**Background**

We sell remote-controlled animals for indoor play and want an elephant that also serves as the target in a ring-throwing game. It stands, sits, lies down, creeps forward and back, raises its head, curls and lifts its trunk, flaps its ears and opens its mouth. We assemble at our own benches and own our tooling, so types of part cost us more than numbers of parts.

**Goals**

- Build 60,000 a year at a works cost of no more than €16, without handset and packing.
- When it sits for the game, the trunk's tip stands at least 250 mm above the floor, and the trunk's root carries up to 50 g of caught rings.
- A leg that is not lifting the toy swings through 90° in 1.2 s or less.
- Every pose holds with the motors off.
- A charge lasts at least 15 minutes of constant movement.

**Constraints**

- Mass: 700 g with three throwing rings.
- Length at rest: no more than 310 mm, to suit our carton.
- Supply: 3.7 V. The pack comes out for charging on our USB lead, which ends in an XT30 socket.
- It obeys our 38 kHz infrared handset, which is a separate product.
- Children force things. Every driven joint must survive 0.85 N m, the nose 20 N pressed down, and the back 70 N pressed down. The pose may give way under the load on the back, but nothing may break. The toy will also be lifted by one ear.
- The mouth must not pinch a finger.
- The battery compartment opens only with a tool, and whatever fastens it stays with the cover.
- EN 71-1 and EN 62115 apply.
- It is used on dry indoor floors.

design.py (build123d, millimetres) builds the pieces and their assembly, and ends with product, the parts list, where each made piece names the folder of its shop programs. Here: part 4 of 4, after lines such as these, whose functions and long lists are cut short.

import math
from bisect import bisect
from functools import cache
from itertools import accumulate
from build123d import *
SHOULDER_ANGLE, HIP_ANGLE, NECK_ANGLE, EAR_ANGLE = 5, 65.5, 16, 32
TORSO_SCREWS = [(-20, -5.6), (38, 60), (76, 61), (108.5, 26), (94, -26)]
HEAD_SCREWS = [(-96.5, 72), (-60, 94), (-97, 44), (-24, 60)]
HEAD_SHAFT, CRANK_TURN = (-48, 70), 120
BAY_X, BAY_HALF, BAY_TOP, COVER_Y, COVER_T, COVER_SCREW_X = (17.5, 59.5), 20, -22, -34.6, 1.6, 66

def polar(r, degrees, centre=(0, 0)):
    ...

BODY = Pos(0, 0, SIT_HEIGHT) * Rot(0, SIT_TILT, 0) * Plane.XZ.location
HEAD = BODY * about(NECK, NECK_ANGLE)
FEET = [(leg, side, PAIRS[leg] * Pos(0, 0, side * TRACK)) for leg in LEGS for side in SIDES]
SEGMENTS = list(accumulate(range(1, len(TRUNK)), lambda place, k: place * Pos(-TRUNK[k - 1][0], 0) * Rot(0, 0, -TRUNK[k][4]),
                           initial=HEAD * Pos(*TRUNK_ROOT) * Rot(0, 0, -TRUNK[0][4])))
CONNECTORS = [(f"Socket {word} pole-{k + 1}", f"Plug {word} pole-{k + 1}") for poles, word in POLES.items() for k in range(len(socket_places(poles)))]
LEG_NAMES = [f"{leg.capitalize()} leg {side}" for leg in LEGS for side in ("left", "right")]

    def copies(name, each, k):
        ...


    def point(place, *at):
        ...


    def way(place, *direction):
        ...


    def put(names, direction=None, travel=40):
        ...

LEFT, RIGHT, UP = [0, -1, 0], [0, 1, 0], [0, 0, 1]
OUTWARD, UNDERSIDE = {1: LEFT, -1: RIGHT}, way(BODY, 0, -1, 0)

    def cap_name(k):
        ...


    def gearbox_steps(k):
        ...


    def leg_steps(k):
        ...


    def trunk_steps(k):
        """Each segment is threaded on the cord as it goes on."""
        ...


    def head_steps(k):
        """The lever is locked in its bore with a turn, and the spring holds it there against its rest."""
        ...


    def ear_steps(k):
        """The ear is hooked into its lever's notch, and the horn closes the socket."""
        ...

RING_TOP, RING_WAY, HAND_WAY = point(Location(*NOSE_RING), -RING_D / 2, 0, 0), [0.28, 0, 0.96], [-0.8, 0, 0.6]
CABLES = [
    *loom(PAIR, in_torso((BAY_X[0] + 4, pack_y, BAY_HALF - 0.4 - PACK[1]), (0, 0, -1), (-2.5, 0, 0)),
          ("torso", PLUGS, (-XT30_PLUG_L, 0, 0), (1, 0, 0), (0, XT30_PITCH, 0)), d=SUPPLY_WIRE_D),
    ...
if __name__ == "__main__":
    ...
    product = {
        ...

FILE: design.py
        # Rails: the pack gives 3.7 V and up to 6 A through an XT30 plug (15 A) and a 20 AWG lead, soldered to the board.
        # A resettable fuse (4 A hold) and a MOSFET feed the three H-bridges, the amplifier and the eyes; a regulator gives 2.8 V, 250 mA to the rest.
        # Shoulder, hip and head motor: one H-bridge (4 A) each behind its own resettable fuse (0.75 A hold, 1.5 A trip), a pair of wires and a 2 A plug.
        # One motor starts with 1.8 A; all three together take 4.4 A and leave 2.8 V, and all that the regulator feeds works down to 2 V.
        # Their three angle sensors: 2.8 V, an analogue input each, on three wires. Speaker: amplifier, a pair.
        # Power button: a pair to a latch of its own, which switches the MOSFET and so cuts the drives whatever the controller does.
        # Eye LEDs (5 mA each): a pair each. Receiver: 2.8 V, three wires. Each has its own plug.
        # The receiver's leads, from the front: OUT (yellow), GND (black), VS (red). Its plug has yellow in the middle, as the sensors' have.
        # The last cable is the trunk's braided cord, and carries no current.
        "cables": CABLES,
        "order": [
            *(step for k in range(3) for step in gearbox_steps(k)), *(step for k in range(4) for step in leg_steps(k)),
            *(step for k in range(2) for step in head_steps(k)),
            {"group": "head", "steps": [
                put("@left head half"), put("Receiver-1", RIGHT, 30), put("Jaw-1", RIGHT, 60), put("@head gearbox", RIGHT, 80), put("@right head half", RIGHT, 60),
                put(copies("Head screw", len(HEAD_SCREWS), 0), RIGHT, 50),
                put("Brow-1", way(HEAD, 0, 1, 0), 30), *(step for k in range(6) for step in trunk_steps(k)),
                # With the drum unwound and the trunk curled, the cord is drawn taut and clamped; it can be set again from outside
                put("Cord screw-1", way(SEGMENTS[5], -1, 0, 0), 15),
                put("Tusk left-1", LEFT, 25), put("Tusk right-1", RIGHT, 25)]},
            {"group": "forequarters", "steps": [put("@head"), put("@shoulder gearbox", way(BODY, 0.3, -1, 0), 70), put("Link pin-1", RIGHT, 30)]},
            {"group": "belly", "steps": [put("Belly-1"), put(["Speaker-1", "Cover nut-1"], way(BODY, 0, 1, 0), 20)]},
            {"group": "main board", "steps": [put("Main board-1"), *(put(list(pair), way(BODY, 0, 1, 0), 10) for pair in CONNECTORS)]},
            {"group": "key board", "steps": [put("Key board-1"), put(["Key switch-1", "Key plunger-1"], way(BODY, -1, 0, 0), 10)]},
            # The board's lead is passed down through the bay's roof with the pack socket on it, and hangs there until the pack is plugged in
            put("Torso right-1"), put("@hip gearbox", LEFT, 90), put("@belly", LEFT, 70), put("@main board", LEFT, 70),
            put("@key board", LEFT, 50), put("Power button-1", LEFT, 50),
            put("@forequarters", LEFT, 90), put("Torso left-1", LEFT, 70), put(copies("Torso screw", len(TORSO_SCREWS), 0), RIGHT, 60),
            *ear_steps(0), *ear_steps(1),
            *(put(name, OUTWARD[FEET[k][1]], 45) for k in (2, 3, 0, 1) for name in (f"@{LEG_NAMES[k]}", f"Hub screw-{k + 1}", cap_name(k))),
            {"group": "pack plugs", "steps": [put("Pack socket-1"), put("Pack plug-1", way(BODY, -1, 0, 0), 10)]},
            put("Battery pack-1", UNDERSIDE, 25), put("@pack plugs", UNDERSIDE, 25),
            {"put": ["Battery cover-1"], "turn": {"at": point(BODY, BAY_X[0] - 1.35, COVER_Y + COVER_T, 0), "axis": [0, 1, 0], "angle": 5},
             "path": [way(BODY, *polar(2.6, -5), 0), way(BODY, 0, -20, 0)]}, put("Cover screw-1", UNDERSIDE, 20),
            put("Ring-1", UP), {**put("Ring-2", RING_WAY, 150), "turn": {"at": RING_TOP, "axis": [0, 1, 0], "angle": 90}}, put("Ring-3", HAND_WAY, 200)],
        "show": [{"light": True, "move": {"held ring": 200, "caught ring.turn": 90}, "seconds": 0.8}, {"move": {"caught ring.slide": 150}, "seconds": 0.6},
                 {"move": {"hip": -HIP_ANGLE, "shoulder": -SHOULDER_ANGLE, "crank": -CRANK_TURN}, "seconds": 1.4},
                 {"move": {"shoulder": 45, "hip": -HIP_ANGLE - 45}, "seconds": 0.8}, {"move": {"hip": 0, "shoulder": 0, "crank": 0}, "seconds": 1.5},
                 {"move": {"caught ring.slide": 0}, "seconds": 0.5}, {"move": {"caught ring.turn": 0, "held ring": 0}, "seconds": 0.8}],
        "spec": {"grams": 700, "volts": 3.7,
                 "loads": [*({"joint": joint, "newton_metres": 0.85} for joint in ("shoulder", "hip", "crank")),
                           {"on": "Head left-1", "newtons": 20, "way": [0, 0, -1], "at": point(HEAD, -110, 66, 8)},
                           {"on": "Torso left-1", "newtons": 70, "way": [0, 0, -1], "at": point(BODY, 58, 76, 3)}]}}
